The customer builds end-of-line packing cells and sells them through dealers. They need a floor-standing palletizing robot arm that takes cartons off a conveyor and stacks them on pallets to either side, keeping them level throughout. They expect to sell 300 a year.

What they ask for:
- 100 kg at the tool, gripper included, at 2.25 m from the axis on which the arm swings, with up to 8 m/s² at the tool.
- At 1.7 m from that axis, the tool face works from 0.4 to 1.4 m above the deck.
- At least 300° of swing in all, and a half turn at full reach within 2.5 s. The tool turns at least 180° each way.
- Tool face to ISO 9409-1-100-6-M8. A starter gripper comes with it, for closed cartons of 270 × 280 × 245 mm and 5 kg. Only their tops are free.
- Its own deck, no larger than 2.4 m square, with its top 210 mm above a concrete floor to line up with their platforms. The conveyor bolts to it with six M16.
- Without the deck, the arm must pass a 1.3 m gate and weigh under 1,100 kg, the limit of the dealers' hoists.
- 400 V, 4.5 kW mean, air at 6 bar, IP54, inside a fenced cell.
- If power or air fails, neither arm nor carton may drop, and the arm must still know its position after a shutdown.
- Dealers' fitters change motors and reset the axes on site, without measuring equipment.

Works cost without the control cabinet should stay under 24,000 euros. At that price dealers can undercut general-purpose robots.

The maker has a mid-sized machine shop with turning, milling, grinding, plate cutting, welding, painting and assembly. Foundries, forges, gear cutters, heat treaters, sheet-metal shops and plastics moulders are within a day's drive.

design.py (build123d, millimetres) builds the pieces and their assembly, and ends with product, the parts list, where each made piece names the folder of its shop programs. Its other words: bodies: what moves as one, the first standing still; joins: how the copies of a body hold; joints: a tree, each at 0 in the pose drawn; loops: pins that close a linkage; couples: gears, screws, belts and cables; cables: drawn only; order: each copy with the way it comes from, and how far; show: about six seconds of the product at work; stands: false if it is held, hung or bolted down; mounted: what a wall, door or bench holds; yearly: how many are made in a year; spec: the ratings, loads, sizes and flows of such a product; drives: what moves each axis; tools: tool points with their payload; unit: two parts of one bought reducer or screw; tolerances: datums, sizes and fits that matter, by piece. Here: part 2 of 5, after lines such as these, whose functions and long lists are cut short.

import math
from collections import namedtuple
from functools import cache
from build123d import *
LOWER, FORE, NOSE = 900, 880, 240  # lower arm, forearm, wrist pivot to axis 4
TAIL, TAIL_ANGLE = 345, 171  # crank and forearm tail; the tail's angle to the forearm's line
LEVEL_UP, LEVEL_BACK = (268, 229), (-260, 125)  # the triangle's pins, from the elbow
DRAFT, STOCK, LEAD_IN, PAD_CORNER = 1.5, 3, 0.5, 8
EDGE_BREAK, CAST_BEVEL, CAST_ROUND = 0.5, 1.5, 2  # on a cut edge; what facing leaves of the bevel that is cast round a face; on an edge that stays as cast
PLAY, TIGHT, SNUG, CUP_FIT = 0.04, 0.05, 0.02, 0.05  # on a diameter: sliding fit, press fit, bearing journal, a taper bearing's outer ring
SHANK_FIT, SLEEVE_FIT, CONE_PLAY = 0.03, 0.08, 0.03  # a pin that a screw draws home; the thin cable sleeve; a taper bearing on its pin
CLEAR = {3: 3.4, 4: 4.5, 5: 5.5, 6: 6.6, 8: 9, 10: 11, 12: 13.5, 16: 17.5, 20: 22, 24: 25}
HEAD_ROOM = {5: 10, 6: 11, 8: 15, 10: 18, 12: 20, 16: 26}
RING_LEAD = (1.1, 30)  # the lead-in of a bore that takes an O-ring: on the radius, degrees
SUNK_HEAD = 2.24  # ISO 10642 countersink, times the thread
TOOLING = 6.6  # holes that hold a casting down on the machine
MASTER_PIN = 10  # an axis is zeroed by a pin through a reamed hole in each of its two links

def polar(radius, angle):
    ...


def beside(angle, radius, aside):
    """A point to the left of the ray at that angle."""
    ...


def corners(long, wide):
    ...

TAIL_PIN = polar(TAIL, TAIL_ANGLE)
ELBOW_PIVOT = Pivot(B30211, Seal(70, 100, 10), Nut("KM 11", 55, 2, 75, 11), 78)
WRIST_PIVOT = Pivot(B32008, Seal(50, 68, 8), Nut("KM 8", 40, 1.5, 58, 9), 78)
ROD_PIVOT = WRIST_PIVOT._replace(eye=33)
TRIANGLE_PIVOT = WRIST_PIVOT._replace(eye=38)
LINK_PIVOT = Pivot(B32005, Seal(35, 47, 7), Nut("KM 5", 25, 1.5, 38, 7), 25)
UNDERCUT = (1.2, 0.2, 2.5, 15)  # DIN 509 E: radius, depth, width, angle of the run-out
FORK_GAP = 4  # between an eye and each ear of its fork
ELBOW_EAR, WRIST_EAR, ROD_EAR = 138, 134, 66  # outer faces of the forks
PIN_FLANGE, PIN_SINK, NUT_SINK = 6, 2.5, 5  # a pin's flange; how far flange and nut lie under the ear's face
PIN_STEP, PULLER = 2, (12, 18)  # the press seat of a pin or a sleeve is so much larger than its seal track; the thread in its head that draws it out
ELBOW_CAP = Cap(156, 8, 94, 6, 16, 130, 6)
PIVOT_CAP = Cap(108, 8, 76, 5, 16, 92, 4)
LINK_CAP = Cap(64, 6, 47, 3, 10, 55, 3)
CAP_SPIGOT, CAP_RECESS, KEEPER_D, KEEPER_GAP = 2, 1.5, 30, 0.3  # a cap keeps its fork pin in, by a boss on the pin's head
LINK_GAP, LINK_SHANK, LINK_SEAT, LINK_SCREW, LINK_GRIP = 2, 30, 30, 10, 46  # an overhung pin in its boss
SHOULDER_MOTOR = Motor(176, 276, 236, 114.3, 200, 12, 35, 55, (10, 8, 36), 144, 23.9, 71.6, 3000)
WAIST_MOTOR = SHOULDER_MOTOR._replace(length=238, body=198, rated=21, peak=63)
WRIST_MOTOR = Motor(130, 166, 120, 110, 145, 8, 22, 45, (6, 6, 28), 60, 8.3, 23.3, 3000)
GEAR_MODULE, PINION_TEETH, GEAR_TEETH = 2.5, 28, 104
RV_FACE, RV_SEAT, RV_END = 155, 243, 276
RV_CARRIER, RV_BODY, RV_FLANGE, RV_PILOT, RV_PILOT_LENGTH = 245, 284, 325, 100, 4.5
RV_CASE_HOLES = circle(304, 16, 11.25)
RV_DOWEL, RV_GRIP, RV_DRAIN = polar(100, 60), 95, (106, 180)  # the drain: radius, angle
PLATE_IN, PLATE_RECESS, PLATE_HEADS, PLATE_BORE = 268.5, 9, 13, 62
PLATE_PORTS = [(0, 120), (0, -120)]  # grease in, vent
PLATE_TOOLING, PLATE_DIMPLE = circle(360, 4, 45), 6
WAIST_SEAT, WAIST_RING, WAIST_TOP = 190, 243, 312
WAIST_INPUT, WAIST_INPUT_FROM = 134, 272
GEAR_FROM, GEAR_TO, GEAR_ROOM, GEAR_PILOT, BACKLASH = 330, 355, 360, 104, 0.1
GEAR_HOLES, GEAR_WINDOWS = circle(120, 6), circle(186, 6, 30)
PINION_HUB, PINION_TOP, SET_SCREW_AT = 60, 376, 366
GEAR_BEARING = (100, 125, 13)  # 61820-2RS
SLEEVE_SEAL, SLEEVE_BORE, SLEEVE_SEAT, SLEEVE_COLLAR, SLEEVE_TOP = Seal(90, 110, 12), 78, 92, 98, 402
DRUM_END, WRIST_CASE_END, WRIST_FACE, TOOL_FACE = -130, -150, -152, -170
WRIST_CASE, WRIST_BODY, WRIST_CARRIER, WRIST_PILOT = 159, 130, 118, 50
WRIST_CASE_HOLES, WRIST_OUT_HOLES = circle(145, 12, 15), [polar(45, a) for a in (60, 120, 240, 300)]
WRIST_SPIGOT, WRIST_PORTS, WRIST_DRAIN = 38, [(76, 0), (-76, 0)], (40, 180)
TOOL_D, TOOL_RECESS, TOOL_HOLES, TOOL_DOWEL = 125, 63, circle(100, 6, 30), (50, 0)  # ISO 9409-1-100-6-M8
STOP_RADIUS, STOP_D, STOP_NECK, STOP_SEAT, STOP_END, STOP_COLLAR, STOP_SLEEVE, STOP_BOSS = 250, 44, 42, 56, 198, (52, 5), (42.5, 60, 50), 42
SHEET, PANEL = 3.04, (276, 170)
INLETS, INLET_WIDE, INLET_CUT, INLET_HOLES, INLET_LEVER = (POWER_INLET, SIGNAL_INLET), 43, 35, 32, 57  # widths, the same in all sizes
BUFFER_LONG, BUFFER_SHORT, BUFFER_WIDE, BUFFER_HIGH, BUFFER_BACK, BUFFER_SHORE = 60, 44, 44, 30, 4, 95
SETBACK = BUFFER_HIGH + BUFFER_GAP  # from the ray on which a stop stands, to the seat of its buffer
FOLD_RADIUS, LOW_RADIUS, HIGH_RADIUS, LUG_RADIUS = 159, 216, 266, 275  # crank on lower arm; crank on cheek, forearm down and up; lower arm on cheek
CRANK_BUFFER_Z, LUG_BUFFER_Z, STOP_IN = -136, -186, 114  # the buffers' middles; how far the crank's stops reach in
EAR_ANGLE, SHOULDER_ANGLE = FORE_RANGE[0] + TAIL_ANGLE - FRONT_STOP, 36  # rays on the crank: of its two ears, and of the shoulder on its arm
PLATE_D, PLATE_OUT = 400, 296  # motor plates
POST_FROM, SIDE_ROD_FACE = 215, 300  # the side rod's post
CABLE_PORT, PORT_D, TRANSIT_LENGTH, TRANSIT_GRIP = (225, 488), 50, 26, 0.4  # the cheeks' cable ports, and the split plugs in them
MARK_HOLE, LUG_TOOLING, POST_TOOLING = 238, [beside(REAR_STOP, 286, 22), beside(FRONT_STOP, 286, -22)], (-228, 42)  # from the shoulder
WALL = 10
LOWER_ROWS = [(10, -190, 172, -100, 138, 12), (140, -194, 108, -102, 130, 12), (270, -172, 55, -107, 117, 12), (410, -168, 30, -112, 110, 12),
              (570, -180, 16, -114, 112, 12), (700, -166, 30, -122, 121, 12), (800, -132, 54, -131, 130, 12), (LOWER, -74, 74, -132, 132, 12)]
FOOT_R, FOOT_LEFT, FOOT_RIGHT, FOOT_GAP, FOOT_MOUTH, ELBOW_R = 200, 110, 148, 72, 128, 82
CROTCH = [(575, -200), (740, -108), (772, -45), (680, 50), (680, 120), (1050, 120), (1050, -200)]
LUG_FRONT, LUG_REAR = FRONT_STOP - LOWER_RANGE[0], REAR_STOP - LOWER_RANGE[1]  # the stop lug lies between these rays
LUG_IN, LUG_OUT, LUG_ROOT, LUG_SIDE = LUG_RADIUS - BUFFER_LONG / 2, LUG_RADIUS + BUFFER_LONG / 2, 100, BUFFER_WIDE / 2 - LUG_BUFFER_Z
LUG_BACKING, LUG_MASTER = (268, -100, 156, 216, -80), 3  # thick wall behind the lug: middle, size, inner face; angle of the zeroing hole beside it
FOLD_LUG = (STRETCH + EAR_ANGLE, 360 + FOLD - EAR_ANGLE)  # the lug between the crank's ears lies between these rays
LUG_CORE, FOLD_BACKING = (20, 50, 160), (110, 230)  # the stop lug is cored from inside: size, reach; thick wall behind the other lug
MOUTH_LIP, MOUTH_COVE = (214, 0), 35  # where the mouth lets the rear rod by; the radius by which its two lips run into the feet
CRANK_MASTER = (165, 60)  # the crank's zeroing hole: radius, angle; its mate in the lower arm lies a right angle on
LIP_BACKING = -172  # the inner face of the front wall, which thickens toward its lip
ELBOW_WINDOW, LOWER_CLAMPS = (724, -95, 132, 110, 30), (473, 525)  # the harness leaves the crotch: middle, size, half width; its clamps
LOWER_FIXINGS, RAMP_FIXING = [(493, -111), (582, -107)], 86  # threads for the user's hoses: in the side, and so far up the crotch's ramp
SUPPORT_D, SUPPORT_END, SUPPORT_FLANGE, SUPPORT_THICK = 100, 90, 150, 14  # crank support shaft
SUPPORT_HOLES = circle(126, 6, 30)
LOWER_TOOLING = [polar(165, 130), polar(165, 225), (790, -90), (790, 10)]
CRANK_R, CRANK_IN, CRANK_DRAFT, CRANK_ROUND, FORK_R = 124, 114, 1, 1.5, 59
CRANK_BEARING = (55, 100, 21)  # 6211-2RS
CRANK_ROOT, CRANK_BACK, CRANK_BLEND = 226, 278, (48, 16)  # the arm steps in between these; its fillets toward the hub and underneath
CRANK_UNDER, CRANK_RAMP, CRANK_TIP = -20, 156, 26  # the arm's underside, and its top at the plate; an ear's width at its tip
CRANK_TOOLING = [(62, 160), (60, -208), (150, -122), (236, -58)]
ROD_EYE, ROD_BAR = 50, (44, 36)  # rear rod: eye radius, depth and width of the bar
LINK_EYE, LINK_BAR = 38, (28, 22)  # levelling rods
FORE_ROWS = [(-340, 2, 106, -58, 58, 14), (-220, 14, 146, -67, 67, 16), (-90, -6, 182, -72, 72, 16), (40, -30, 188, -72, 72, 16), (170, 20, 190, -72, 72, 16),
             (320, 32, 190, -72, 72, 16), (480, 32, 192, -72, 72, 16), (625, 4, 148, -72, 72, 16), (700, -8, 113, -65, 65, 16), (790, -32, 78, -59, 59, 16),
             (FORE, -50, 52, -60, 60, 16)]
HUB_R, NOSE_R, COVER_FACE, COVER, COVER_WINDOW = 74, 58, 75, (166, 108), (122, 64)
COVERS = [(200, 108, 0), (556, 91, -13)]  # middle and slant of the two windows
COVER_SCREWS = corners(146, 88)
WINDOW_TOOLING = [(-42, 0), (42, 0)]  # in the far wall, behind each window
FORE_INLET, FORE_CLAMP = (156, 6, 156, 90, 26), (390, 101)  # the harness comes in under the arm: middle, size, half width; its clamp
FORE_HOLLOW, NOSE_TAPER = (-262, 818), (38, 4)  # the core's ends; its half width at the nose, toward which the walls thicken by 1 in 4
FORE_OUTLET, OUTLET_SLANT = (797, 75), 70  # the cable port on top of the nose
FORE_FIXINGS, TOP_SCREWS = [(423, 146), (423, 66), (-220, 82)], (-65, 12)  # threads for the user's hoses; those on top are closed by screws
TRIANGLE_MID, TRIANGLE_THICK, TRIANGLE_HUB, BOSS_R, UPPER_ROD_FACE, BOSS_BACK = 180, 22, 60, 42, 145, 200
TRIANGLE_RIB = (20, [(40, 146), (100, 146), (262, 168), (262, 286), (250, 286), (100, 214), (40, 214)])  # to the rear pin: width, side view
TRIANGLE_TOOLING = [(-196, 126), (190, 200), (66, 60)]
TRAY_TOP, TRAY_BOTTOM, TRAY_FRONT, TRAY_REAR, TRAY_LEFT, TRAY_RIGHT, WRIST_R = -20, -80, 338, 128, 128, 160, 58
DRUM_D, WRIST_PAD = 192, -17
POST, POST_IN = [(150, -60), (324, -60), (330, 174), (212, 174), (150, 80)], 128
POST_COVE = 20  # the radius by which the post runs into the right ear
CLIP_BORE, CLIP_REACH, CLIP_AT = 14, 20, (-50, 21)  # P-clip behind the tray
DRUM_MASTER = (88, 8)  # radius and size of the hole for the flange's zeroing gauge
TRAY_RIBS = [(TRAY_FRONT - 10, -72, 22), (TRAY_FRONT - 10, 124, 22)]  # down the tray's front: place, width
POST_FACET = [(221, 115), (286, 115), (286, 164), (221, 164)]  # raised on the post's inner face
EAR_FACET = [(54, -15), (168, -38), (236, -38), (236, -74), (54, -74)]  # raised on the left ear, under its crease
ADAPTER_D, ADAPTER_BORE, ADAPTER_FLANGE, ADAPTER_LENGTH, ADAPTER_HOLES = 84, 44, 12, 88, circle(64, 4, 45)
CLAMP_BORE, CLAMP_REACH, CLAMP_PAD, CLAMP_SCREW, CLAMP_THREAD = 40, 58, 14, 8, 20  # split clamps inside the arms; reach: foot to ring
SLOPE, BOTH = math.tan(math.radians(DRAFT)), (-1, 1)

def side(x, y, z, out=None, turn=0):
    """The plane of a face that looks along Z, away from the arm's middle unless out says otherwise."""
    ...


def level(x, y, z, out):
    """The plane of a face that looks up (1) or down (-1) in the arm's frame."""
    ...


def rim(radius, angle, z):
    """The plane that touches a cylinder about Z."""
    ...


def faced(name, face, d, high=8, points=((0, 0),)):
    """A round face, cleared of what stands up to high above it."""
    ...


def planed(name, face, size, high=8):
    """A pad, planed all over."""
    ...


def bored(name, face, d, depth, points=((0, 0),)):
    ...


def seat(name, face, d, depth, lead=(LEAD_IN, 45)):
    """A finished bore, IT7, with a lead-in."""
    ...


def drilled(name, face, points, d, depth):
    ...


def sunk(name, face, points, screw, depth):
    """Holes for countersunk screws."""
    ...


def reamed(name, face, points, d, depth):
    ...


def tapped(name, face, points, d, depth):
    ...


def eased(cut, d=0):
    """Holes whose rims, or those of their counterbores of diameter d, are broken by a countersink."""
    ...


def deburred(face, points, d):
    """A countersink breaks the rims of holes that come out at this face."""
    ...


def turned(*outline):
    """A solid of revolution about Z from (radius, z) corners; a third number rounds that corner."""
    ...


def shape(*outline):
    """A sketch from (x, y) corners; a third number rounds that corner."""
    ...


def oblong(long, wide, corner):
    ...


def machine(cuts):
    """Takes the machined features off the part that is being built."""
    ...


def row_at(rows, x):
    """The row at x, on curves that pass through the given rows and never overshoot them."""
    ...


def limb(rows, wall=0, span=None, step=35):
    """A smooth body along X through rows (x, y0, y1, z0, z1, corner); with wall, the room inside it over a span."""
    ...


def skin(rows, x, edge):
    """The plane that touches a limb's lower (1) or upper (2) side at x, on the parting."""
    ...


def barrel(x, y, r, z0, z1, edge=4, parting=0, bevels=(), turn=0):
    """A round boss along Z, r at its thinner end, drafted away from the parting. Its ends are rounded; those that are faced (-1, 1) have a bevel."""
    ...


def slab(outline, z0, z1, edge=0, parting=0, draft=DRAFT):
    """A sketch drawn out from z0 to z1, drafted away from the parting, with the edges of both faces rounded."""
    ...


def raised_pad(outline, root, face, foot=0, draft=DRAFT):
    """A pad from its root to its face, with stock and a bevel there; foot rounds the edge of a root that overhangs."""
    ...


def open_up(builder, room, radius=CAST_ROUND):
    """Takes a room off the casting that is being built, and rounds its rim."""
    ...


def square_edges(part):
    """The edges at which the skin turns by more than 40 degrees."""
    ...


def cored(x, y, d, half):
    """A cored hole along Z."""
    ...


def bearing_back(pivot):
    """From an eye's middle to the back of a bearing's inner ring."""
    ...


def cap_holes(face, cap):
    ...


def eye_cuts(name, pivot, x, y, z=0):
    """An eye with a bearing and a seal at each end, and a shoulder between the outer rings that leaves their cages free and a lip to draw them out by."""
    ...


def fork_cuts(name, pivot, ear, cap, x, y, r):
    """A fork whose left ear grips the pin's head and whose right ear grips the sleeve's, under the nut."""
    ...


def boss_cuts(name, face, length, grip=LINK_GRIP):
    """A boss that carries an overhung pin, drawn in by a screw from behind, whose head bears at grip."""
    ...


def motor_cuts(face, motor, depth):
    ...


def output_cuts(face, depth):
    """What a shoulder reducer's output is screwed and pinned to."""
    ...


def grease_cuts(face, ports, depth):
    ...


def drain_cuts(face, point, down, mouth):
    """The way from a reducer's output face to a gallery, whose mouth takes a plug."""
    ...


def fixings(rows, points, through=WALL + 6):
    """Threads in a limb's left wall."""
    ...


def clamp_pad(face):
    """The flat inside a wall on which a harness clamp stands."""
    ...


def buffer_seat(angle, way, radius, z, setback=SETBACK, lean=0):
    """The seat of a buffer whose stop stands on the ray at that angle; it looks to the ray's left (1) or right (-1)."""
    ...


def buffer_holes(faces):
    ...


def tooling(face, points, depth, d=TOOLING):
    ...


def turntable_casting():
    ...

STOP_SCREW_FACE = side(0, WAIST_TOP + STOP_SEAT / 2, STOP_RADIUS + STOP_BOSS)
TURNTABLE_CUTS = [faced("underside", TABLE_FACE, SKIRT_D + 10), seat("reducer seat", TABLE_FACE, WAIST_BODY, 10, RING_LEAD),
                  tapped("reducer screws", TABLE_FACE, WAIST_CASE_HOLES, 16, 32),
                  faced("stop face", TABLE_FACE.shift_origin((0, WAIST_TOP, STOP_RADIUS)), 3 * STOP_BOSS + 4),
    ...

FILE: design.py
def make_turntable():
    with BuildPart() as turntable:
        add(turntable_casting())
        machine(TURNTABLE_CUTS)
    return turntable.part


LOWER_CLAMP_FACES, FORE_CLAMP_FACE = [skin(LOWER_ROWS, x, 1) for x in LOWER_CLAMPS], side(*FORE_CLAMP, row_at(FORE_ROWS, FORE_CLAMP[0])[4])
OUTLET_FACE = Plane(FORE_OUTLET, z_dir=polar(1, OUTLET_SLANT), x_dir=polar(1, OUTLET_SLANT + 90))


def slot(x, y, long, wide, half):
    """A cored way for the harness through a limb's wall."""
    return Pos(x, y) * slab(oblong(long, wide, 14), -half, half, 10, draft=0)


LUG_MIDDLE, LUG_SETBACK = (LUG_FRONT + LUG_REAR) / 2, SETBACK - 2  # the setback at the lug's root; its draft gives the rest


@cache
def lower_arm_form():
    with BuildPart() as form:
        add(limb(LOWER_ROWS))
        add(barrel(0, 0, FOOT_R - 3, -FOOT_LEFT, FOOT_RIGHT, 8))
        add(barrel(0, 0, RV_CARRIER / 2 + 4, 100, RV_FACE + STOCK, bevels=[1]))
        add(barrel(LOWER, 0, ELBOW_R, -ELBOW_EAR - STOCK, ELBOW_EAR + STOCK, bevels=BOTH, turn=180))
        far = FOOT_R + MOUTH_COVE + 10
        mouth = shape((-far, -far), (FOOT_MOUTH, -far), (FOOT_MOUTH, MOUTH_LIP[1]), MOUTH_LIP, (MOUTH_LIP[0], far), (-far, far))
        open_up(form, slab(mouth, -FOOT_GAP, FOOT_GAP, MOUTH_COVE, draft=0))
        open_up(form, slab(shape(*[(*p, 12) for p in CROTCH]), -ELBOW_PIVOT.eye - FORK_GAP, ELBOW_PIVOT.eye + FORK_GAP, 8, draft=0))
        lug = [(*beside(LUG_FRONT, LUG_IN - 1, LUG_SETBACK), 4.5), (*beside(LUG_FRONT, LUG_OUT + 3, LUG_SETBACK), 6), (*polar(LUG_OUT + 8, LUG_MIDDLE), 40),
               (*beside(LUG_REAR, LUG_OUT + 3, -LUG_SETBACK), 6), (*beside(LUG_REAR, LUG_IN - 1, -LUG_SETBACK), 4.5), polar(LUG_IN + 1, LUG_MIDDLE)]
        add(slab(shape(*lug), -LUG_SIDE, -LUG_ROOT, CAST_ROUND / 2))
        with BuildSketch() as lug:
            Circle(FOLD_RADIUS + BUFFER_LONG / 2)
            Circle(FOLD_RADIUS - BUFFER_LONG / 2, mode=Mode.SUBTRACT)
            add(shape((0, 0), *[polar(2 * FOLD_RADIUS, angle) for angle in FOLD_LUG]), mode=Mode.INTERSECT)
            fillet(lug.vertices(), 4)
        add(slab(lug.sketch, CRANK_BUFFER_Z - BUFFER_WIDE / 2, -LUG_ROOT, 2, draft=1))
    return form.part


@cache
def lower_arm_rooms():
    """The hollow of the arm and its feet, and the two cored holes."""
    with BuildPart() as hollow:
        add(limb(LOWER_ROWS, WALL, (100, 780)).split(level(0, LIP_BACKING, 0, 1)))
        add(slab(Pos(-WALL - 4, 0) * shape(*CROTCH), -150, 150, draft=0), mode=Mode.SUBTRACT)
        add(barrel(0, 0, FOOT_R - 17, -FOOT_LEFT + 20, FOOT_RIGHT - 26, 8))
        add(barrel(0, 0, SUPPORT_FLANGE / 2 + 6, -FOOT_LEFT, -FOOT_GAP - 2), mode=Mode.SUBTRACT)
        add(barrel(0, 0, SUPPORT_END / 2 + 18, FOOT_GAP + 22, FOOT_RIGHT), mode=Mode.SUBTRACT)
        add(Pos(*LUG_BACKING[:2]) * slab(oblong(*LUG_BACKING[2:4], 20), -150, LUG_BACKING[4], 6, draft=0), mode=Mode.SUBTRACT)
        add(Rot(0, 0, sum(FOLD_LUG) / 2) * Pos(FOLD_RADIUS - 8, 0) * slab(oblong(*FOLD_BACKING, 20), -150, LUG_BACKING[4], 6, draft=0), mode=Mode.SUBTRACT)
        add(Rot(0, 0, LUG_MIDDLE) * Pos(LUG_RADIUS + 3, 0) * slab(oblong(*LUG_CORE[:2], 9), -LUG_CORE[2], -FOOT_GAP, 6, draft=0))
        add([clamp_pad(face) for face in LOWER_CLAMP_FACES], mode=Mode.SUBTRACT)
        add(slot(*ELBOW_WINDOW))
    pin = Pos(LOWER, 0) * turned((0, -160), (ELBOW_PIVOT.seal.shaft / 2 - STOCK, -160), (ELBOW_PIVOT.seal.shaft / 2 - STOCK, 160), (0, 160))
    shaft = turned((0, -130), (SUPPORT_D / 2 - STOCK, -130), (SUPPORT_D / 2 - STOCK, 0), (SUPPORT_END / 2 - STOCK, 0), (SUPPORT_END / 2 - STOCK, 175), (0, 175))
    return hollow.part, pin, shaft


@cache
def lower_arm_casting():
    with BuildPart() as casting:
        add(lower_arm_form())
        add(lower_arm_rooms(), mode=Mode.SUBTRACT)
    return casting.part


SUPPORT_FACE = side(0, 0, SUPPORT_THICK - FOOT_LEFT)
LUG_SEATS = [buffer_seat(angle, way, LUG_RADIUS, LUG_BUFFER_Z, LUG_SETBACK - (LUG_BUFFER_Z + LUG_ROOT) * SLOPE, SLOPE)
             for angle, way in ((LUG_FRONT, -1), (LUG_REAR, 1))]
LOWER_DRAIN = rim(FOOT_R - 2.5, RV_DRAIN[1], RV_FACE - 20)
RAMP = Vector(CROTCH[1]) - Vector(CROTCH[0])
RAMP_FACE = Plane(CROTCH[0], x_dir=RAMP, z_dir=RAMP.rotate(Axis.Z, -90))
LOWER_ARM_CUTS = [faced("reducer face", side(0, 0, RV_FACE), RV_CARRIER + 20), seat("reducer pilot", side(0, 0, RV_FACE), RV_PILOT, 6),
                  *output_cuts(side(0, 0, RV_FACE), 34), seat("support shaft end", side(0, 0, RV_FACE - 6), SUPPORT_END, RV_FACE - FOOT_GAP - 26),
                  bored("support flange", side(0, 0, -FOOT_LEFT), SUPPORT_FLANGE + 1, SUPPORT_THICK), seat("support shaft seat", SUPPORT_FACE, SUPPORT_D, 24),
                  tapped("support screws", SUPPORT_FACE, SUPPORT_HOLES, 8, 23),
                  *buffer_holes(LUG_SEATS),
                  *fork_cuts("elbow", ELBOW_PIVOT, ELBOW_EAR, ELBOW_CAP, LOWER, 0, ELBOW_R),
                  *drain_cuts(side(0, 0, RV_FACE), polar(*RV_DRAIN), 20, LOWER_DRAIN),
                  reamed("zeroing hole", side(*polar(MARK_HOLE, LUG_MASTER), row_at(LOWER_ROWS, MARK_HOLE)[3]), [(0, 0)], MASTER_PIN, 30),
                  reamed("crank zeroing hole", side(*polar(CRANK_MASTER[0], CRANK_MASTER[1] + 90), -FOOT_LEFT), [(0, 0)], MASTER_PIN, 30),
                  *[sunk("clamp screw", face, [(0, 0)], CLAMP_SCREW, CLAMP_PAD + 1) for face in LOWER_CLAMP_FACES], *fixings(LOWER_ROWS, LOWER_FIXINGS),
                  tapped("hose fixing", RAMP_FACE, [(RAMP_FIXING, 0)], 6, WALL),
                  tooling(side(0, 0, FOOT_RIGHT), LOWER_TOOLING, 70), tooling(side(0, 0, -ELBOW_EAR), [(x, -y) for x, y in LOWER_TOOLING], 70),
                  *[deburred(side(x, y, z), [(0, 0)], TOOLING) for x, y in LOWER_TOOLING if x > FOOT_R for z in row_at(LOWER_ROWS, x)[3:5]]]


def make_lower_arm():
    with BuildPart() as arm:
        add(lower_arm_casting())
        machine(LOWER_ARM_CUTS)
    return arm.part


def cover_face(x, y, slant):
    return side(x, y, -COVER_FACE, turn=slant)


def eye_core(pivot, x, y, z=0):
    """The cored hole of an eye: straight, with stock on both bearing seats and on the shoulder between them."""
    r, neck = pivot.bearing.od / 2 - STOCK, pivot.bearing.od / 2 - 5
    return Pos(0, 0, z) * cored(x, y, 2 * min(r, neck), pivot.eye + 20)


def tail_crotch():
    x, y = TAIL_PIN
    return shape((x - 90, y + 100), (x + 62, y + 100), (x + 62, y + 16, 20), (x + 190, y - 56), (x + 190, y - 90), (x - 90, y - 90))


@cache
def forearm_form():
    with BuildPart() as form:
        add(limb(FORE_ROWS))
        add(barrel(*TAIL_PIN, FORK_R, -ROD_EAR - STOCK, ROD_EAR + STOCK, bevels=BOTH))
        add(barrel(0, 0, HUB_R, -ELBOW_PIVOT.eye - STOCK, ELBOW_PIVOT.eye + STOCK, bevels=BOTH))
        add(barrel(FORE, 0, NOSE_R, -WRIST_PIVOT.eye - STOCK, WRIST_PIVOT.eye + STOCK, bevels=BOTH))
        open_up(form, slab(tail_crotch(), -ROD_PIVOT.eye - FORK_GAP, ROD_PIVOT.eye + FORK_GAP, 6, draft=0))
        open_up(form, slot(*FORE_INLET))
        for x, y, slant in COVERS:
            add(Pos(x, y) * Rot(0, 0, slant) * raised_pad(oblong(COVER[0] + 4, COVER[1] + 4, 14), -56, -COVER_FACE))
    return form.part


@cache
def forearm_rooms():
    """The hollow with its windows and its cable port, and the three cored holes."""
    with BuildPart() as hollow:
        (start, end), (half, taper) = FORE_HOLLOW, NOSE_TAPER
        add(limb(FORE_ROWS, WALL, (start, FORE)))
        plan = [(end, half, 6), (end - taper * (100 - half), 100), (start - 10, 100)]
        add(level(0, 0, 0, 1) * slab(shape(*plan, *[(x, -z, *r) for x, z, *r in reversed(plan)]), -100, 250, draft=0), mode=Mode.INTERSECT)
        add(slab(Pos(WALL, WALL) * tail_crotch(), -100, 100, draft=0), mode=Mode.SUBTRACT)
        add(barrel(0, 0, HUB_R - 10, -100, 100), mode=Mode.SUBTRACT)
        for *middle, slant in COVERS:
            frame = Pos(*middle) * Rot(0, 0, slant)
            add(frame * slab(oblong(COVER[0] - 2, COVER[1] - 2, 12), -90, -54, draft=0), mode=Mode.SUBTRACT)
            add(frame * slab(oblong(*COVER_WINDOW, 16), -95, -40, draft=0))
        add(clamp_pad(FORE_CLAMP_FACE), mode=Mode.SUBTRACT)
        add(OUTLET_FACE * cored(0, 0, PORT_D, 50))
    return hollow.part, cored(*TAIL_PIN, ROD_PIVOT.seal.shaft - 2 * STOCK, 90), eye_core(ELBOW_PIVOT, 0, 0), eye_core(WRIST_PIVOT, FORE, 0)


@cache
def forearm_casting():
    with BuildPart() as casting:
        add(forearm_form())
        add(forearm_rooms(), mode=Mode.SUBTRACT)
    return casting.part


TOP_FACES = [skin(FORE_ROWS, x, 2) for x in TOP_SCREWS]
FOREARM_CUTS = [*eye_cuts("elbow", ELBOW_PIVOT, 0, 0), *eye_cuts("wrist", WRIST_PIVOT, FORE, 0),
                sunk("clamp screw", FORE_CLAMP_FACE, [(0, 0)], CLAMP_SCREW, CLAMP_PAD + 1), *fixings(FORE_ROWS, FORE_FIXINGS),
                *[tapped("fixings", face, [(0, 0)], 8, WALL + 6) for face in TOP_FACES],
                *fork_cuts("tail", ROD_PIVOT, ROD_EAR, PIVOT_CAP, *TAIL_PIN, FORK_R),
                *[cut for place in COVERS for cut in (planed("cover face", cover_face(*place), (COVER[0] + 8, COVER[1] + 8)),
                                                      tapped("cover screws", cover_face(*place), COVER_SCREWS, 6, 12),
                                                      eased(tooling(side(*place[:2], FORE_CLAMP_FACE.origin.Z, turn=place[2]), WINDOW_TOOLING, WALL + 7)))]]


def make_forearm():
    with BuildPart() as arm:
        add(forearm_casting())
        machine(FOREARM_CUTS)
    return arm.part


@cache
def triangle_casting():
    (ux, uy), (bx, by), half = LEVEL_UP, LEVEL_BACK, TRIANGLE_THICK / 2
    with BuildPart() as casting:
        web = shape((30, -42), (ux + 20, uy - 28), (ux - 12, uy + 34), (bx - 8, by + 34), (bx - 14, by - 32), (-22, -48))
        add(slab(web, TRIANGLE_MID - half, TRIANGLE_MID + half, 5, TRIANGLE_MID))
        window = shape((-170, 112, 10), (-10, 62, 60), (70, 142, 10))
        open_up(casting, slab(window, TRIANGLE_MID - 60, TRIANGLE_MID + 60, parting=TRIANGLE_MID, draft=-DRAFT))
        wide, view = TRIANGLE_RIB
        rib = slab(Pos(150, 0) * oblong(240, wide, 2), 140, 290, parting=TRIANGLE_MID) & (level(0, 0, 0, -1) * slab(shape(*view), -wide, wide, draft=0))
        crests = [edge for edge in square_edges(rib) if abs(edge.center().Y) > wide / 4]
        add(Rot(0, 0, math.degrees(math.atan2(by, bx))) * rib.solid().fillet(CAST_ROUND, crests))
        hub = TRIANGLE_PIVOT.eye + STOCK
        add(barrel(0, 0, TRIANGLE_HUB, TRIANGLE_MID - hub, TRIANGLE_MID + hub, parting=TRIANGLE_MID, bevels=BOTH))
        add(barrel(ux, uy, BOSS_R, UPPER_ROD_FACE - STOCK, BOSS_BACK, parting=TRIANGLE_MID, bevels=[-1]))
        add(barrel(bx, by, BOSS_R - 3, TRIANGLE_MID - half - 3, SIDE_ROD_FACE + STOCK, parting=TRIANGLE_MID, bevels=[1]))
        add(eye_core(TRIANGLE_PIVOT, 0, 0, TRIANGLE_MID), mode=Mode.SUBTRACT)
    return casting.part


TRIANGLE_FACE = side(0, 0, TRIANGLE_MID + TRIANGLE_PIVOT.eye)
TRIANGLE_CUTS = [*eye_cuts("hub", TRIANGLE_PIVOT, 0, 0, TRIANGLE_MID), cap_holes(TRIANGLE_FACE, PIVOT_CAP),
                 bored("cap spigot", TRIANGLE_FACE, PIVOT_CAP.spigot, CAP_SPIGOT + 0.5),
                 *boss_cuts("upper rod pin", side(*LEVEL_UP, UPPER_ROD_FACE, -1), BOSS_BACK - UPPER_ROD_FACE),
                 *boss_cuts("side rod pin", side(*LEVEL_BACK, SIDE_ROD_FACE), SIDE_ROD_FACE - TRIANGLE_MID + TRIANGLE_THICK / 2 + 3),
                 eased(tooling(side(0, 0, TRIANGLE_MID + TRIANGLE_THICK / 2), TRIANGLE_TOOLING, TRIANGLE_THICK + 1)),
                 deburred(side(*LEVEL_UP, BOSS_BACK), [(0, 0)], HEAD_ROOM[LINK_SCREW])]


def make_triangle():
    with BuildPart() as triangle:
        add(triangle_casting())
        machine(TRIANGLE_CUTS)
    return triangle.part


@cache
def rod_casting(length, eye, bar, pivot):
    with BuildPart() as casting:
        deep, wide = bar[0] / 2, bar[1] / 2
        half = [(0, eye * 0.62), (eye * 2.2, deep, 200), (length - eye * 2.2, deep, 200), (length, eye * 0.62)]
        add(slab(shape(*half, *[(x, -y, *r) for x, y, *r in reversed(half)]), -wide, wide, 4))
        for x in (0, length):
            add(barrel(x, 0, eye, -pivot.eye - STOCK, pivot.eye + STOCK, bevels=BOTH))
            add(eye_core(pivot, x, 0), mode=Mode.SUBTRACT)
    return casting.part


def rod_cuts(length, eye, bar, pivot):
    caps = [cap_holes(side(x, 0, pivot.eye), LINK_CAP) for x in (0, length) if pivot is LINK_PIVOT]
    holes = eased(tooling(side(0, 0, bar[1] / 2), [(eye + 14, 0), (length - eye - 14, 0)], bar[1] + 1))
    return [*eye_cuts("first eye", pivot, 0, 0), *eye_cuts("second eye", pivot, length, 0), *caps, holes]


REAR_ROD, SIDE_ROD, UPPER_ROD = (LOWER, ROD_EYE, ROD_BAR, ROD_PIVOT), (LOWER, LINK_EYE, LINK_BAR, LINK_PIVOT), (FORE, LINK_EYE, LINK_BAR, LINK_PIVOT)


def rod(*sizes):
    with BuildPart() as link:
        add(rod_casting(*sizes))
        machine(rod_cuts(*sizes))
    return link.part


def make_rear_rod():
    return rod(*REAR_ROD)


def make_side_rod():
    return rod(*SIDE_ROD)


def make_upper_rod():
    return rod(*UPPER_ROD)


CRANK_PEAK = beside(SHOULDER_ANGLE, HIGH_RADIUS + BUFFER_LONG / 2 + 2, -SETBACK)


def crank_plate():
    """The crank seen along its axis: the hub, an ear on each side with a seat for buffers, a third seat on the shoulder of the arm, and the arm as far as the fork's pin."""
    ears = [[(*beside(way * EAR_ANGLE, radius, -way * aside), *corner) for radius, aside, *corner in
             ((CRANK_R - 20, SETBACK), (reach, SETBACK, 2), (reach - 8, SETBACK + CRANK_TIP, 12))]
            for way, reach in ((1, FOLD_RADIUS + BUFFER_LONG / 2), (-1, LOW_RADIUS + BUFFER_SHORT / 2))]
    seat = [(CRANK_BACK + 12, CRANK_PEAK[1]), (*CRANK_PEAK, 5), (*beside(SHOULDER_ANGLE, HIGH_RADIUS - BUFFER_LONG / 2 - 12, -SETBACK), 24)]
    with BuildSketch() as plate:
        Circle(CRANK_R)
        add(shape(*ears[1], (CRANK_BACK - 6, CRANK_UNDER - 28, 20), (CRANK_BACK, 0), (TAIL, 0), (TAIL, FORK_R), (CRANK_BACK + 14, FORK_R, 30), *seat,
                  *reversed(ears[0])))
        fillet([plate.vertices().sort_by_distance((*ear[0][:2], 0))[0] for ear in ears], 6)
    return plate.sketch


def crank_fork():
    """The fork seen along its pin: the eye runs into the top of the arm, and a fillet joins it to the underside."""
    with BuildSketch() as fork:
        with BuildLine():
            notch = (TAIL - math.sqrt(FORK_R ** 2 - CRANK_UNDER ** 2), CRANK_UNDER)
            Polyline((TAIL, FORK_R), (CRANK_BACK - 24, FORK_R), (CRANK_BACK - 24, CRANK_UNDER), notch)
            ThreePointArc(notch, (TAIL + FORK_R, 0), (TAIL, FORK_R))
        make_face()
        fillet(fork.vertices().sort_by_distance((*notch, 0))[0], CRANK_BLEND[1])
    return fork.sketch


@cache
def crank_form():
    """The plate lies against the left reducer; the arm steps in behind the lower arm's foot. It parts on Y = 0."""
    outer, fork, end, far = -RV_FACE - 2 * STOCK, ROD_EAR + STOCK + 2, TAIL + FORK_R + 10, LOW_RADIUS + BUFFER_SHORT
    plan = shape((-CRANK_R - 10, outer), (CRANK_BACK, outer, 20), (CRANK_BACK + 8, -fork, 12), (end, -fork), (end, fork), (CRANK_ROOT + 36, fork, 14),
                 (CRANK_ROOT, -CRANK_IN, CRANK_BLEND[0]), (-CRANK_R - 10, -CRANK_IN))
    inside = lambda y: (y, 1 - CRANK_IN - abs(y) * math.tan(math.radians(CRANK_DRAFT)))
    end_view = shape((-far, outer - 1), (far, outer - 1), inside(far), inside(CRANK_RAMP), (FORK_R, -ROD_PIVOT.eye - FORK_GAP, 40), (FORK_R, fork + 1),
                     (CRANK_UNDER, fork + 1), (*inside(CRANK_UNDER), CRANK_BLEND[1]), inside(-far))
    with BuildPart() as form:
        extrude(Pos(0, 0, outer - 1) * crank_plate(), amount=fork - outer + 2, dir=(0, 0, 1))
        add(Plane.YZ * slab(end_view, -far, end, draft=0), mode=Mode.INTERSECT)
        extrude(Pos(0, 0, outer - 1) * crank_fork(), amount=fork - outer + 2, dir=(0, 0, 1))
        add(level(0, 0, 0, -1) * slab(plan, -far, far, draft=CRANK_DRAFT), mode=Mode.INTERSECT)
        fillet(square_edges(form.part), CRANK_ROUND)
        crotch = shape((TAIL - 57, 80), (TAIL - 57, 14, 12), (TAIL - 150, -20), (TAIL - 150, -80), (TAIL + 90, -80), (TAIL + 90, 80))
        open_up(form, slab(crotch, -ROD_PIVOT.eye - FORK_GAP, ROD_PIVOT.eye + FORK_GAP, 6, draft=0), CRANK_ROUND)
    return form.part


@cache
def crank_rooms():
    r, cheek = ROD_PIVOT.seal.shaft / 2 - STOCK, -ROD_EAR - STOCK
    pin = Pos(TAIL, 0) * turned((0, -170), (FORK_R + 8, -170), (FORK_R + 8, cheek - 5), (FORK_R + 3, cheek), (r, cheek), (r, 95), (0, 95))
    return pin, Pos(0, 0, -135) * cored(0, 0, CRANK_BEARING[1] - 12, 50)


@cache
def crank_casting():
    with BuildPart() as casting:
        add(crank_form())
        add(crank_rooms(), mode=Mode.SUBTRACT)
    return casting.part


CRANK_FACE = side(0, 0, -RV_FACE)
CRANK_SEATS = [buffer_seat(angle, way, radius, CRANK_BUFFER_Z)
               for angle, way, radius in ((EAR_ANGLE, 1, FOLD_RADIUS), (-EAR_ANGLE, -1, FOLD_RADIUS), (SHOULDER_ANGLE, 1, HIGH_RADIUS))]
SHORT_SEAT = buffer_seat(-EAR_ANGLE, -1, LOW_RADIUS, CRANK_BUFFER_Z)
CRANK_DRAIN = rim(CRANK_R, RV_DRAIN[1], 20 - RV_FACE)

CRANK_CUTS = [planed("reducer face", side(85, -24, -RV_FACE), (440, 450)), seat("bearing seat", CRANK_FACE, CRANK_BEARING[1], CRANK_BEARING[2] + 5),
              *output_cuts(CRANK_FACE, 42), *drain_cuts(CRANK_FACE, polar(*RV_DRAIN), 20, CRANK_DRAIN),
              reamed("zeroing hole", CRANK_FACE, [polar(CRANK_MASTER[0], -CRANK_MASTER[1])], MASTER_PIN, 42),
              tooling(CRANK_FACE, [(x, -y) for x, y in CRANK_TOOLING], 44),
              *fork_cuts("fork", ROD_PIVOT, ROD_EAR, PIVOT_CAP, TAIL, 0, FORK_R),
              *buffer_holes([*CRANK_SEATS, SHORT_SEAT])]


@cache
def crank_faced():
    with BuildPart() as crank:
        add(crank_casting())
        machine(CRANK_CUTS)
    return crank.part


def crank_rim(crank, z):
    """The edges at which the finished face at that height meets the cast sides."""
    outline = Pos(0, 0, z) * (crank_plate() if z == -RV_FACE else crank_fork()).wire()
    return [edge for edge in crank.edges().filter_by_position(Axis.Z, z - 0.01, z + 0.01) if outline.distance_to(edge @ 0.5) < 0.01]


def make_crank():
    with BuildPart() as crank:
        add(crank_faced())
        chamfer([edge for z in (-RV_FACE, -ROD_EAR, ROD_EAR) for edge in crank_rim(crank.part, z)], EDGE_BREAK)
    return crank.part


@cache
def wrist_form():
    with BuildPart() as form:
        ear = shape((-40, -34), (50, TRAY_BOTTOM - 3, 12), (250, TRAY_BOTTOM - 3, 5), (262, TRAY_TOP - 6, 8), (92, 46, 30), (0, WRIST_R - 4))
        add(slab(ear, -TRAY_LEFT, TRAY_LEFT + 1, 4, draft=1))
        add(slab(shape(*[(*p, 10) for p in POST]), POST_IN - 6, TRAY_RIGHT - 4, 5, draft=0))
        fillet(form.edges(Select.NEW), POST_COVE)
        plan = shape((TRAY_REAR, -TRAY_RIGHT, 10), (TRAY_FRONT - 6, -TRAY_RIGHT, 14), (TRAY_FRONT, 0), (TRAY_FRONT - 4, TRAY_LEFT - 5, 46),
                     (TRAY_REAR, TRAY_LEFT - 5))
        add(level(0, TRAY_BOTTOM, 0, 1) * slab(plan, 0, TRAY_TOP - TRAY_BOTTOM, 8, draft=0))
        add(barrel(0, 0, WRIST_R, -WRIST_EAR - STOCK, WRIST_EAR + STOCK, bevels=BOTH))
        x, y = LEVEL_UP
        add(slab(shape((x - 44, y - 110, 12), (x + 40, y - 110, 12), (x + 34, y), (x - 34, y)), UPPER_ROD_FACE + 2, TRAY_RIGHT + 12, 4, draft=0))
        add(barrel(x, y, BOSS_R, UPPER_ROD_FACE - STOCK, BOSS_BACK, parting=UPPER_ROD_FACE - STOCK, bevels=[-1]))
        add(level(NOSE, 0, 0, 1) * turned((0, DRUM_END - STOCK), (DRUM_D / 2 - STOCK - CAST_BEVEL, DRUM_END - STOCK), (DRUM_D / 2, DRUM_END + CAST_BEVEL),
                                          (DRUM_D / 2, TRAY_BOTTOM + 4), (0, TRAY_BOTTOM + 4)))
        for x, z, wide in TRAY_RIBS:
            add(level(x, TRAY_BOTTOM + 5, z, 1) * slab(oblong(30, wide, 6), 0, TRAY_TOP - TRAY_BOTTOM - 8, 3, draft=0))
        add(slab(shape(*[(*p, 6) for p in POST_FACET]), POST_IN - 9, POST_IN, 2, draft=0))
        add(slab(shape(*[(*p, 6) for p in EAR_FACET]), -TRAY_LEFT - 2, 6 - TRAY_LEFT, 1.5))
    return form.part


@cache
def wrist_rooms():
    """The fork, the pin's hole, the reducer's room with the way for the motor's shaft, its bays under the grease ports, and the pockets under the tray."""
    fork = shape((-90, -110), (TRAY_REAR + 4, -110), (TRAY_REAR + 4, TRAY_TOP + 1), (300, TRAY_TOP + 1), (300, 100), (-90, 100))
    r = WRIST_BODY / 2 - STOCK
    drum = level(NOSE, 0, 0, 1) * turned((0, DRUM_END - 30), (r, DRUM_END - 30), (r, TRAY_TOP - 22, 12), (24, TRAY_TOP - 22), (24, TRAY_TOP + 30),
                                         (0, TRAY_TOP + 30))
    bays = level(NOSE, TRAY_TOP - 40, 0, 1) * slab(oblong(2 * WRIST_PORTS[0][0] + 16, 22, 10), 0, 18, draft=0)
    with BuildSketch() as plan:
        add(shape((TRAY_REAR + 18, 14 - TRAY_RIGHT), (TRAY_FRONT - 20, 14 - TRAY_RIGHT), (TRAY_FRONT - 20, 0), (NOSE, 0), (NOSE, TRAY_LEFT - 15),
                  (TRAY_REAR + 18, TRAY_LEFT - 15)))
        with Locations((NOSE, 0)):
            Circle(DRUM_D / 2 + 2, mode=Mode.SUBTRACT)
        fillet(plan.vertices(), 5)
    with BuildPart() as pockets:
        extrude(level(0, TRAY_BOTTOM - 10, 0, 1) * plan.sketch, amount=TRAY_TOP - TRAY_BOTTOM - 4)
    return slab(fork, -WRIST_PIVOT.eye - FORK_GAP, WRIST_PIVOT.eye + FORK_GAP, 6,
                draft=0), cored(0, 0, WRIST_PIVOT.seal.shaft - 2 * STOCK, 160), drum, bays, pockets.part


@cache
def wrist_casting():
    fork, *cored_out, pockets = wrist_rooms()
    with BuildPart() as casting:
        add(wrist_form())
        open_up(casting, fork)
        open_up(casting, pockets, CAST_ROUND / 2)
        add(level(NOSE, 0, 0, 1) * raised_pad(oblong(WRIST_MOTOR.flange + 42, WRIST_MOTOR.flange + 8, 14), TRAY_TOP - 6, WRIST_PAD, draft=0))
        add(cored_out, mode=Mode.SUBTRACT)
    return casting.part


WRIST_MOTOR_FACE, DRUM_FACE = level(NOSE, WRIST_PAD, 0, 1), level(NOSE, DRUM_END, 0, -1)
CLIP_FACE = Plane((TRAY_REAR + 4, *CLIP_AT), x_dir=(0, 0, 1), z_dir=(-1, 0, 0))
WRIST_CUTS = [*fork_cuts("pivot", WRIST_PIVOT, WRIST_EAR, PIVOT_CAP, 0, 0, WRIST_R),
              *boss_cuts("upper rod pin", side(*LEVEL_UP, UPPER_ROD_FACE, -1), BOSS_BACK - UPPER_ROD_FACE),
              planed("motor face", WRIST_MOTOR_FACE, (WRIST_MOTOR.flange + 46, WRIST_MOTOR.flange + 12)), *motor_cuts(WRIST_MOTOR_FACE, WRIST_MOTOR, 17),
              *grease_cuts(WRIST_MOTOR_FACE, WRIST_PORTS, 28), tapped("clip screw", CLIP_FACE, [(0, 0)], 5, 10),
              faced("drum face", DRUM_FACE, DRUM_D + 10), seat("reducer seat", DRUM_FACE, WRIST_BODY, WRIST_SPIGOT + 2, RING_LEAD),
              reamed("zeroing hole", DRUM_FACE, [(0, DRUM_MASTER[0])], DRUM_MASTER[1], 12),
              tapped("reducer screws", DRUM_FACE, WRIST_CASE_HOLES, 6, 18)]


def make_wrist_housing():
    with BuildPart() as housing:
        add(wrist_casting())
        machine(WRIST_CUTS)
    return housing.part


# ================================================================ turned pieces: half sections as (radius, z), then holes
def revolved(outline, cuts=()):
    with BuildPart() as piece:
        with BuildSketch(Plane.XZ):
            add(shape(*outline))
        revolve(axis=Axis.Z)
        machine(cuts)
    return piece.part


def relief(nut):
    """Width and depth of the groove behind a lock nut's thread."""
    return 2.5 * nut.pitch, nut.pitch


def journal(bore):
    return (bore + SNUG) / 2


def cone_seat(nut):
    """A taper bearing's inner ring slides on its pin, so that the nut can set it; a retaining compound of medium strength then fills the play."""
    return (nut.d - CONE_PLAY) / 2


def threaded_end(nut, start, end):
    """From a journal over the relief and the thread to the chamfered end."""
    r, (wide, deep) = nut.d / 2, relief(nut)
    return [(cone_seat(nut), start - 1 - wide), (r - deep, start - 1 - wide), (r - deep, start - 1), (r, start - 1), (r, end - deep), (r - deep, end)]


def undercut(r, z):
    """From the shoulder at z, round its root and out to a ground journal of radius r."""
    radius, deep, wide, angle = UNDERCUT
    return [(r - deep, z, radius), (r - deep, z + wide - deep / math.tan(math.radians(angle))), (r, z + wide)]


def nut_seat(pivot, ear):
    return ear - NUT_SINK - pivot.nut.height


def fork_pin_outline(pivot, ear):
    """Only the head is a press fit; seal track and journal pass freely through the ear, the seal and the bearings."""
    top, track, back = PIN_SINK - ear, pivot.seal.shaft / 2, -bearing_back(pivot)
    flange, head, step = track + 7, track + (PIN_STEP + TIGHT) / 2, -pivot.eye - FORK_GAP
    keeper, tip = KEEPER_D / 2, KEEPER_GAP - CAP_RECESS - ear
    return [(0, tip), (keeper - LEAD_IN, tip), (keeper, tip + LEAD_IN), (keeper, top), (flange - LEAD_IN, top), (flange, top + LEAD_IN),
            (flange, top + PIN_FLANGE), (head, top + PIN_FLANGE), (head, step - 1), (track + 0.7, step + 1), (track, step + 1), (track, back - 2),
            (track - 1, back), (cone_seat(pivot.nut), back), *threaded_end(pivot.nut, nut_seat(pivot, ear), ear - 3), (0, ear - 3)]


TRIANGLE_ROOT = (cone_seat(TRIANGLE_PIVOT.nut), TRIANGLE_MID - bearing_back(TRIANGLE_PIVOT))  # where the triangle's journal meets its shoulder


def elbow_shaft_outline(root):
    """The elbow's fork pin runs on to carry the triangle; root: the corners between that overhung journal and its shoulder."""
    pivot, back, step = TRIANGLE_PIVOT, bearing_back(TRIANGLE_PIVOT), ELBOW_EAR - 2.5
    track, end = pivot.seal.shaft / 2, TRIANGLE_MID + pivot.eye
    return [*fork_pin_outline(ELBOW_PIVOT, ELBOW_EAR)[:-2], (track, step), (track, TRIANGLE_MID - back - 2), (track - 1, TRIANGLE_MID - back),
            *root, *threaded_end(pivot.nut, TRIANGLE_MID + back, end), (0, end)]


def link_pin_outline():
    pivot, middle, shank = LINK_PIVOT, LINK_GAP + LINK_PIVOT.eye, (LINK_SHANK + SHANK_FIT) / 2
    track, back, collar = pivot.seal.shaft / 2, middle - bearing_back(pivot), pivot.seal.shaft / 2 + 4
    return [(0, -LINK_SEAT), (shank - 1, -LINK_SEAT), (shank, 2 - LINK_SEAT), (shank, 0), (collar, 0), (collar, LINK_GAP - 0.5), (track, LINK_GAP - 0.5),
            (track, back - 1), (track - 0.5, back),
            (cone_seat(pivot.nut), back), *threaded_end(pivot.nut, middle + bearing_back(pivot), middle + pivot.eye), (0, middle + pivot.eye)]


def sleeve_outline(pivot, ear):
    """Carries the seal, and passes the nut's load to the bearing; the nut draws its head into the ear until the bearings have their drag.

    That press closes the bore by 0.03, and the bearings' retaining compound fills what is left: so the pin is tight in both ears.
    """
    bore, track, head = (pivot.nut.d + SNUG) / 2, pivot.seal.shaft / 2, (pivot.seal.shaft + PIN_STEP + TIGHT) / 2
    back, step, top = bearing_back(pivot), pivot.eye + FORK_GAP, nut_seat(pivot, ear)
    return [(bore + LEAD_IN, back), (track - 1, back), (track, back + 2), (track, step - 1), (track + 0.7, step - 1), (head, step + 1), (head, top - LEAD_IN),
            (head - LEAD_IN, top), (bore + LEAD_IN, top), (bore, top - LEAD_IN), (bore, back + LEAD_IN)]


def cap_outline(cap):
    r, spigot = cap.d / 2, cap.spigot / 2 - 0.1
    return [(0, CAP_RECESS), (spigot - 3, CAP_RECESS), (spigot - 3, -CAP_SPIGOT), (spigot - LEAD_IN, -CAP_SPIGOT), (spigot, LEAD_IN - CAP_SPIGOT), (spigot, 0),
            (r, 0), (r, cap.thick - 0.8), (r - 0.8, cap.thick), (0, cap.thick)]


def cap(size):
    with BuildPart() as lid:
        add(revolved(cap_outline(size)))
        with Locations((0, 0, size.thick)):
            with PolarLocations(size.pcd / 2, size.count, 90):
                CounterSinkHole(CLEAR[size.screw] / 2, SUNK_HEAD * size.screw / 2, size.thick, 90)
    return lid.part


def puller_thread(ear):
    return tapped("puller", side(0, 0, KEEPER_GAP - CAP_RECESS - ear), [(0, 0)], *PULLER)


def make_elbow_shaft():
    return revolved(elbow_shaft_outline(undercut(*TRIANGLE_ROOT)), [puller_thread(ELBOW_EAR)])


def make_wrist_pin():
    return revolved(fork_pin_outline(WRIST_PIVOT, WRIST_EAR), [puller_thread(WRIST_EAR)])


def make_rod_pin():
    return revolved(fork_pin_outline(ROD_PIVOT, ROD_EAR), [puller_thread(ROD_EAR)])


LINK_PIN_CUTS = [tapped("draw screw", side(0, 0, -LINK_SEAT), [(0, 0)], LINK_SCREW, 23)]


def make_link_pin():
    return revolved(link_pin_outline(), LINK_PIN_CUTS)


def make_elbow_sleeve():
    return revolved(sleeve_outline(ELBOW_PIVOT, ELBOW_EAR))


def make_wrist_sleeve():
    return revolved(sleeve_outline(WRIST_PIVOT, WRIST_EAR))


def make_rod_sleeve():
    return revolved(sleeve_outline(ROD_PIVOT, ROD_EAR))


def make_elbow_cap():
    return cap(ELBOW_CAP)


def make_pivot_cap():
    return cap(PIVOT_CAP)


def make_link_cap():
    return cap(LINK_CAP)


JOURNAL_END = 5 - RV_FACE
JOURNAL_ROOT = JOURNAL_END + CRANK_BEARING[2]
SUPPORT_BORE, SUPPORT_TIP = 50, 128


def support_shaft_outline():
    r, flange, seat_r, end, under = journal(CRANK_BEARING[0]), SUPPORT_FLANGE / 2, (SUPPORT_D - PLAY) / 2, (SUPPORT_END - PLAY) / 2, SUPPORT_THICK - FOOT_LEFT
    return [(0, JOURNAL_END), (r - 1, JOURNAL_END), (r, JOURNAL_END + 1), (r, JOURNAL_ROOT), (r + 5, JOURNAL_ROOT), (r + 5, -FOOT_LEFT),
            (flange - 1, -FOOT_LEFT),
            (flange, 1 - FOOT_LEFT), (flange, under), (seat_r, under), (seat_r, -FOOT_GAP), (seat_r - 1, 2 - FOOT_GAP), (seat_r - 1, FOOT_GAP + 12),
            (end, FOOT_GAP + 16), (end, SUPPORT_TIP - 1),
            (end - 1, SUPPORT_TIP), (SUPPORT_BORE / 2, SUPPORT_TIP), (SUPPORT_BORE / 2, -FOOT_GAP), (0, -FOOT_GAP)]


def screw_cuts(name, face, points, screw, sink, through):
    """Clearance holes with counterbores for cap screws."""
    return [bored(f"{name} heads", face, HEAD_ROOM[screw], sink, points), drilled(name, face.offset(-sink), points, CLEAR[screw], through - sink + 1)]


SUPPORT_SINK = 8.5
SUPPORT_CUTS = screw_cuts("flange screws", side(0, 0, -FOOT_LEFT), SUPPORT_HOLES, 8, SUPPORT_SINK, SUPPORT_THICK)


def make_support_shaft():
    return revolved(support_shaft_outline(), SUPPORT_CUTS)


def cable_sleeve_outline():
    r, outer, collar, low = SLEEVE_BORE / 2, SLEEVE_SEAL.shaft / 2, SLEEVE_COLLAR / 2, WAIST_SEAT - 6
    land = (SLEEVE_SEAT + SLEEVE_FIT) / 2
    return [(r + 2, low), (collar, low), (collar, low + 5), (land, low + 5), (land, WAIST_INPUT_FROM - 3), (outer, WAIST_INPUT_FROM - 2),
            (outer, SLEEVE_TOP - 4), (outer - 1.5, SLEEVE_TOP), (r + 2, SLEEVE_TOP), (r, SLEEVE_TOP - 2), (r, low + 2)]


def make_cable_sleeve():
    return revolved(cable_sleeve_outline())


def waist_stop_outline():
    """A collar carries the buffer sleeve, and a set screw bears in the neck."""
    r, (collar, thick), top, neck = (STOP_D - PLAY) / 2, STOP_COLLAR, WAIST_TOP + STOP_SEAT - 1, STOP_SCREW_FACE.origin.Y
    return [(0, STOP_END), (collar / 2 - 1, STOP_END), (collar / 2, STOP_END + 1), (collar / 2, STOP_END + thick), (r, STOP_END + thick), (r, neck - 5.5),
            (STOP_NECK / 2, neck - 5.5), (STOP_NECK / 2, neck + 5.5), (r, neck + 5.5), (r, top - 2), (r - 2, top), (0, top)]


def make_waist_stop():
    return revolved(waist_stop_outline())


def tip_radius(teeth):
    return GEAR_MODULE * (teeth / 2 + 1)


def toothed(teeth):
    """An involute spur gear's outline, 20 degrees, with a tooth on X."""
    pitch, angle = GEAR_MODULE * teeth / 2, math.radians(20)
    base, root, tip = pitch * math.cos(angle), pitch - 1.25 * GEAR_MODULE, tip_radius(teeth)
    involute = lambda r: math.tan(a := math.acos(min(base / r, 1))) - a
    half = lambda r: math.degrees((math.pi * GEAR_MODULE / 2 - BACKLASH) / 2 / pitch + involute(pitch) - involute(r))
    with BuildSketch() as gear:
        with BuildLine():
            for k in range(teeth):
                middle, step = 360 * k / teeth, 360 / teeth
                rise, fall = ([polar(r, middle + way * half(r)) for r in (root, pitch, tip)] for way in (-1, 1))
                ThreePointArc(*rise)
                RadiusArc(rise[2], fall[2], -tip)
                ThreePointArc(*reversed(fall))
                Line(fall[0], polar(root, middle + step - half(root)))
        make_face()
    return gear.sketch


def centre_gear_outline():
    bore, pilot, hub, tip, top = SLEEVE_SEAL.shaft / 2 + 1, GEAR_PILOT / 2, journal(GEAR_BEARING[0]), tip_radius(GEAR_TEETH), GEAR_ROOM + GEAR_BEARING[2] - 1
    return [(pilot + LEAD_IN, GEAR_FROM), (tip, GEAR_FROM), (tip, GEAR_TO), (hub + 3, GEAR_TO), (hub + 3, GEAR_ROOM), (hub, GEAR_ROOM), (hub, top - 1),
            (hub - 1, top), (bore, top),
            (bore, GEAR_FROM + 5), (pilot, GEAR_FROM + 5), (pilot, GEAR_FROM + LEAD_IN)]


GEAR_SINK = 7
GEAR_CUTS = [*screw_cuts("hub screws", side(0, 0, GEAR_TO), GEAR_HOLES, 6, GEAR_SINK, GEAR_TO - GEAR_FROM),
             bored("lightening holes", side(0, 0, GEAR_TO), 44, GEAR_TO - GEAR_FROM + 1, GEAR_WINDOWS)]


def cut_teeth(teeth, z0, z1):
    """Takes the gaps between the teeth off the blank that is being built."""
    with BuildSketch(Plane.XY.offset(z0)) as gaps:
        Circle(tip_radius(teeth) + 2)
        add(toothed(teeth), mode=Mode.SUBTRACT)
    extrude(gaps.sketch, amount=z1 - z0, mode=Mode.SUBTRACT)


def make_centre_gear():
    with BuildPart() as gear:
        add(revolved(centre_gear_outline(), GEAR_CUTS))
        cut_teeth(GEAR_TEETH, GEAR_FROM, GEAR_TO)
    return gear.part


def pinion_outline():
    bore, tip, hub = WAIST_MOTOR.shaft / 2, tip_radius(PINION_TEETH), PINION_HUB / 2
    return [(bore + LEAD_IN, GEAR_FROM - 2), (tip, GEAR_FROM - 2), (tip, GEAR_TO + 2), (hub, GEAR_TO + 2), (hub, PINION_TOP - 1), (hub - 1, PINION_TOP),
            (bore + LEAD_IN, PINION_TOP),
            (bore, PINION_TOP - LEAD_IN), (bore, GEAR_FROM - 2 + LEAD_IN)]


def key_top(motor):
    """How far a parallel key's back stands from the axis (DIN 6885)."""
    return motor.shaft / 2 + motor.key[1] * 3 / 8


PINION_CUTS = [tapped("set screw", Plane((PINION_HUB / 2, 0, SET_SCREW_AT), z_dir=(1, 0, 0)), [(0, 0)], 8, 11)]


def make_waist_pinion():
    with BuildPart() as pinion:
        add(revolved(pinion_outline(), PINION_CUTS))
        cut_teeth(PINION_TEETH, GEAR_FROM - 2, GEAR_TO + 2)
        with Locations((0, 0, GEAR_FROM - 2)):
            Box(key_top(WAIST_MOTOR) + 0.3, WAIST_MOTOR.key[0], PINION_TOP - GEAR_FROM + 2, align=(Align.MIN, Align.CENTER, Align.MIN), mode=Mode.SUBTRACT)
    return pinion.part


TOOL_THICK, TOOL_SINK = WRIST_FACE - TOOL_FACE, 12.5


def tool_flange_outline():
    """z = 0 is the tool's face; the reducer lies on the side of -z."""
    r, recess, pilot = TOOL_D / 2, TOOL_RECESS / 2, WRIST_PILOT / 2
    return [(pilot + LEAD_IN, -TOOL_THICK), (r - 1, -TOOL_THICK), (r, 1 - TOOL_THICK), (r, -1), (r - 1, 0), (recess + LEAD_IN, 0), (recess, -LEAD_IN),
            (recess, -6), (pilot, -6), (pilot, LEAD_IN - TOOL_THICK)]


TOOL_DRAIN = rim(TOOL_D / 2, WRIST_DRAIN[1], -TOOL_THICK / 2)
TOOL_CUTS = [*drain_cuts(side(0, 0, -TOOL_THICK), polar(*WRIST_DRAIN), TOOL_THICK / 2, TOOL_DRAIN),
             *screw_cuts("reducer screws", Plane.XY, WRIST_OUT_HOLES, 12, TOOL_SINK, TOOL_THICK),
             tapped("tool screws", Plane.XY, TOOL_HOLES, 8, TOOL_THICK + 1), reamed("tool dowel", Plane.XY, [TOOL_DOWEL], 8, 10)]


def make_tool_flange():
    return revolved(tool_flange_outline(), TOOL_CUTS)


def adapter_outline():
    bore, pilot, flange, body = ADAPTER_BORE / 2, (TOOL_RECESS - PLAY) / 2, TOOL_D / 2, ADAPTER_D / 2
    return [(bore, -5), (pilot - LEAD_IN, -5), (pilot, LEAD_IN - 5), (pilot, 0), (flange - 1, 0), (flange, 1), (flange, ADAPTER_FLANGE - 1),
            (flange - 1, ADAPTER_FLANGE), (body, ADAPTER_FLANGE),
            (body, ADAPTER_LENGTH - 1), (body - 1, ADAPTER_LENGTH), (bore, ADAPTER_LENGTH)]


ADAPTER_CUTS = [drilled("flange screws", side(0, 0, 0, -1), TOOL_HOLES, CLEAR[8], ADAPTER_FLANGE + 1),
                drilled("dowel", side(0, 0, 0, -1), [TOOL_DOWEL], 8.1, ADAPTER_FLANGE + 1),
                tapped("plate screws", side(0, 0, ADAPTER_LENGTH), ADAPTER_HOLES, 8, 18)]


def make_gripper_adapter():
    return revolved(adapter_outline(), ADAPTER_CUTS)


# ================================================================ milled and cut pieces
PLATE_THICK = PLATE_OUT - PLATE_IN
PLATE_FACE, PLATE_BACK = side(0, 0, PLATE_THICK), side(0, 0, 0, -1)
MOTOR_PLATE_CUTS = [faced("back", PLATE_BACK, PLATE_D + 20), seat("reducer spigot", PLATE_BACK, RV_BODY, PLATE_RECESS, RING_LEAD),
                    faced("front", PLATE_FACE, PLATE_D + 20),
                    *motor_cuts(PLATE_FACE, SHOULDER_MOTOR, PLATE_THICK - PLATE_RECESS + 1),
                    bored("reducer screws heads", PLATE_FACE, HEAD_ROOM[12], PLATE_HEADS, RV_CASE_HOLES),
                    eased(drilled("reducer screws", PLATE_FACE, RV_CASE_HOLES, CLEAR[12], PLATE_THICK + 1), HEAD_ROOM[12]),
                    *grease_cuts(PLATE_FACE, PLATE_PORTS, PLATE_THICK - PLATE_RECESS + 1),
                    tooling(PLATE_FACE.offset(-PLATE_DIMPLE), PLATE_TOOLING, PLATE_THICK - PLATE_DIMPLE)]


@cache
def motor_plate_casting():
    r, well, parting, top = PLATE_D / 2, RV_BODY / 2 - STOCK, PLATE_RECESS - STOCK, PLATE_THICK + STOCK
    dimple = turned((0, -PLATE_DIMPLE), (8, -PLATE_DIMPLE), (9, -1), (STOCK + 11, STOCK + 1), (0, STOCK + 1))
    with BuildPart() as casting:
        add(turned((well, -STOCK), (r - 0.4, -STOCK), (r, parting), (r - 0.6, PLATE_THICK - 6), (r - 6, top), (PLATE_BORE / 2 + 1, top),
                   (PLATE_BORE / 2, parting), (well - 1, parting, 3)))
        add([face * Pos(x, y) * dimple for face in (PLATE_FACE, PLATE_BACK) for x, y in PLATE_TOOLING], mode=Mode.SUBTRACT)
    return casting.part


def make_motor_plate():
    with BuildPart() as plate:
        add(motor_plate_casting())
        machine(MOTOR_PLATE_CUTS)
    return plate.part


def flat(size, thick, corner, holes=(), windows=(), cuts=()):
    """A plate cut from sheet; holes: (diameter, places), windows: (size, corner, places)."""
    with BuildPart() as plate:
        with BuildSketch():
            RectangleRounded(*size, corner)
            for d, places in holes:
                with Locations(*places):
                    Circle(d / 2, mode=Mode.SUBTRACT)
            for window, radius, places in windows:
                with Locations(*places):
                    RectangleRounded(*window, radius, mode=Mode.SUBTRACT)
        extrude(amount=thick)
        machine(cuts)
    return plate.part


def around(middles, pattern):
    return [(x + u, y + v) for x, y in middles for u, v in pattern]


PANEL_FACE, INLET_SCREWS = side(0, 0, SHEET), [p for inlet in INLETS for p in around([inlet.at], corners(inlet.holes, INLET_HOLES))]
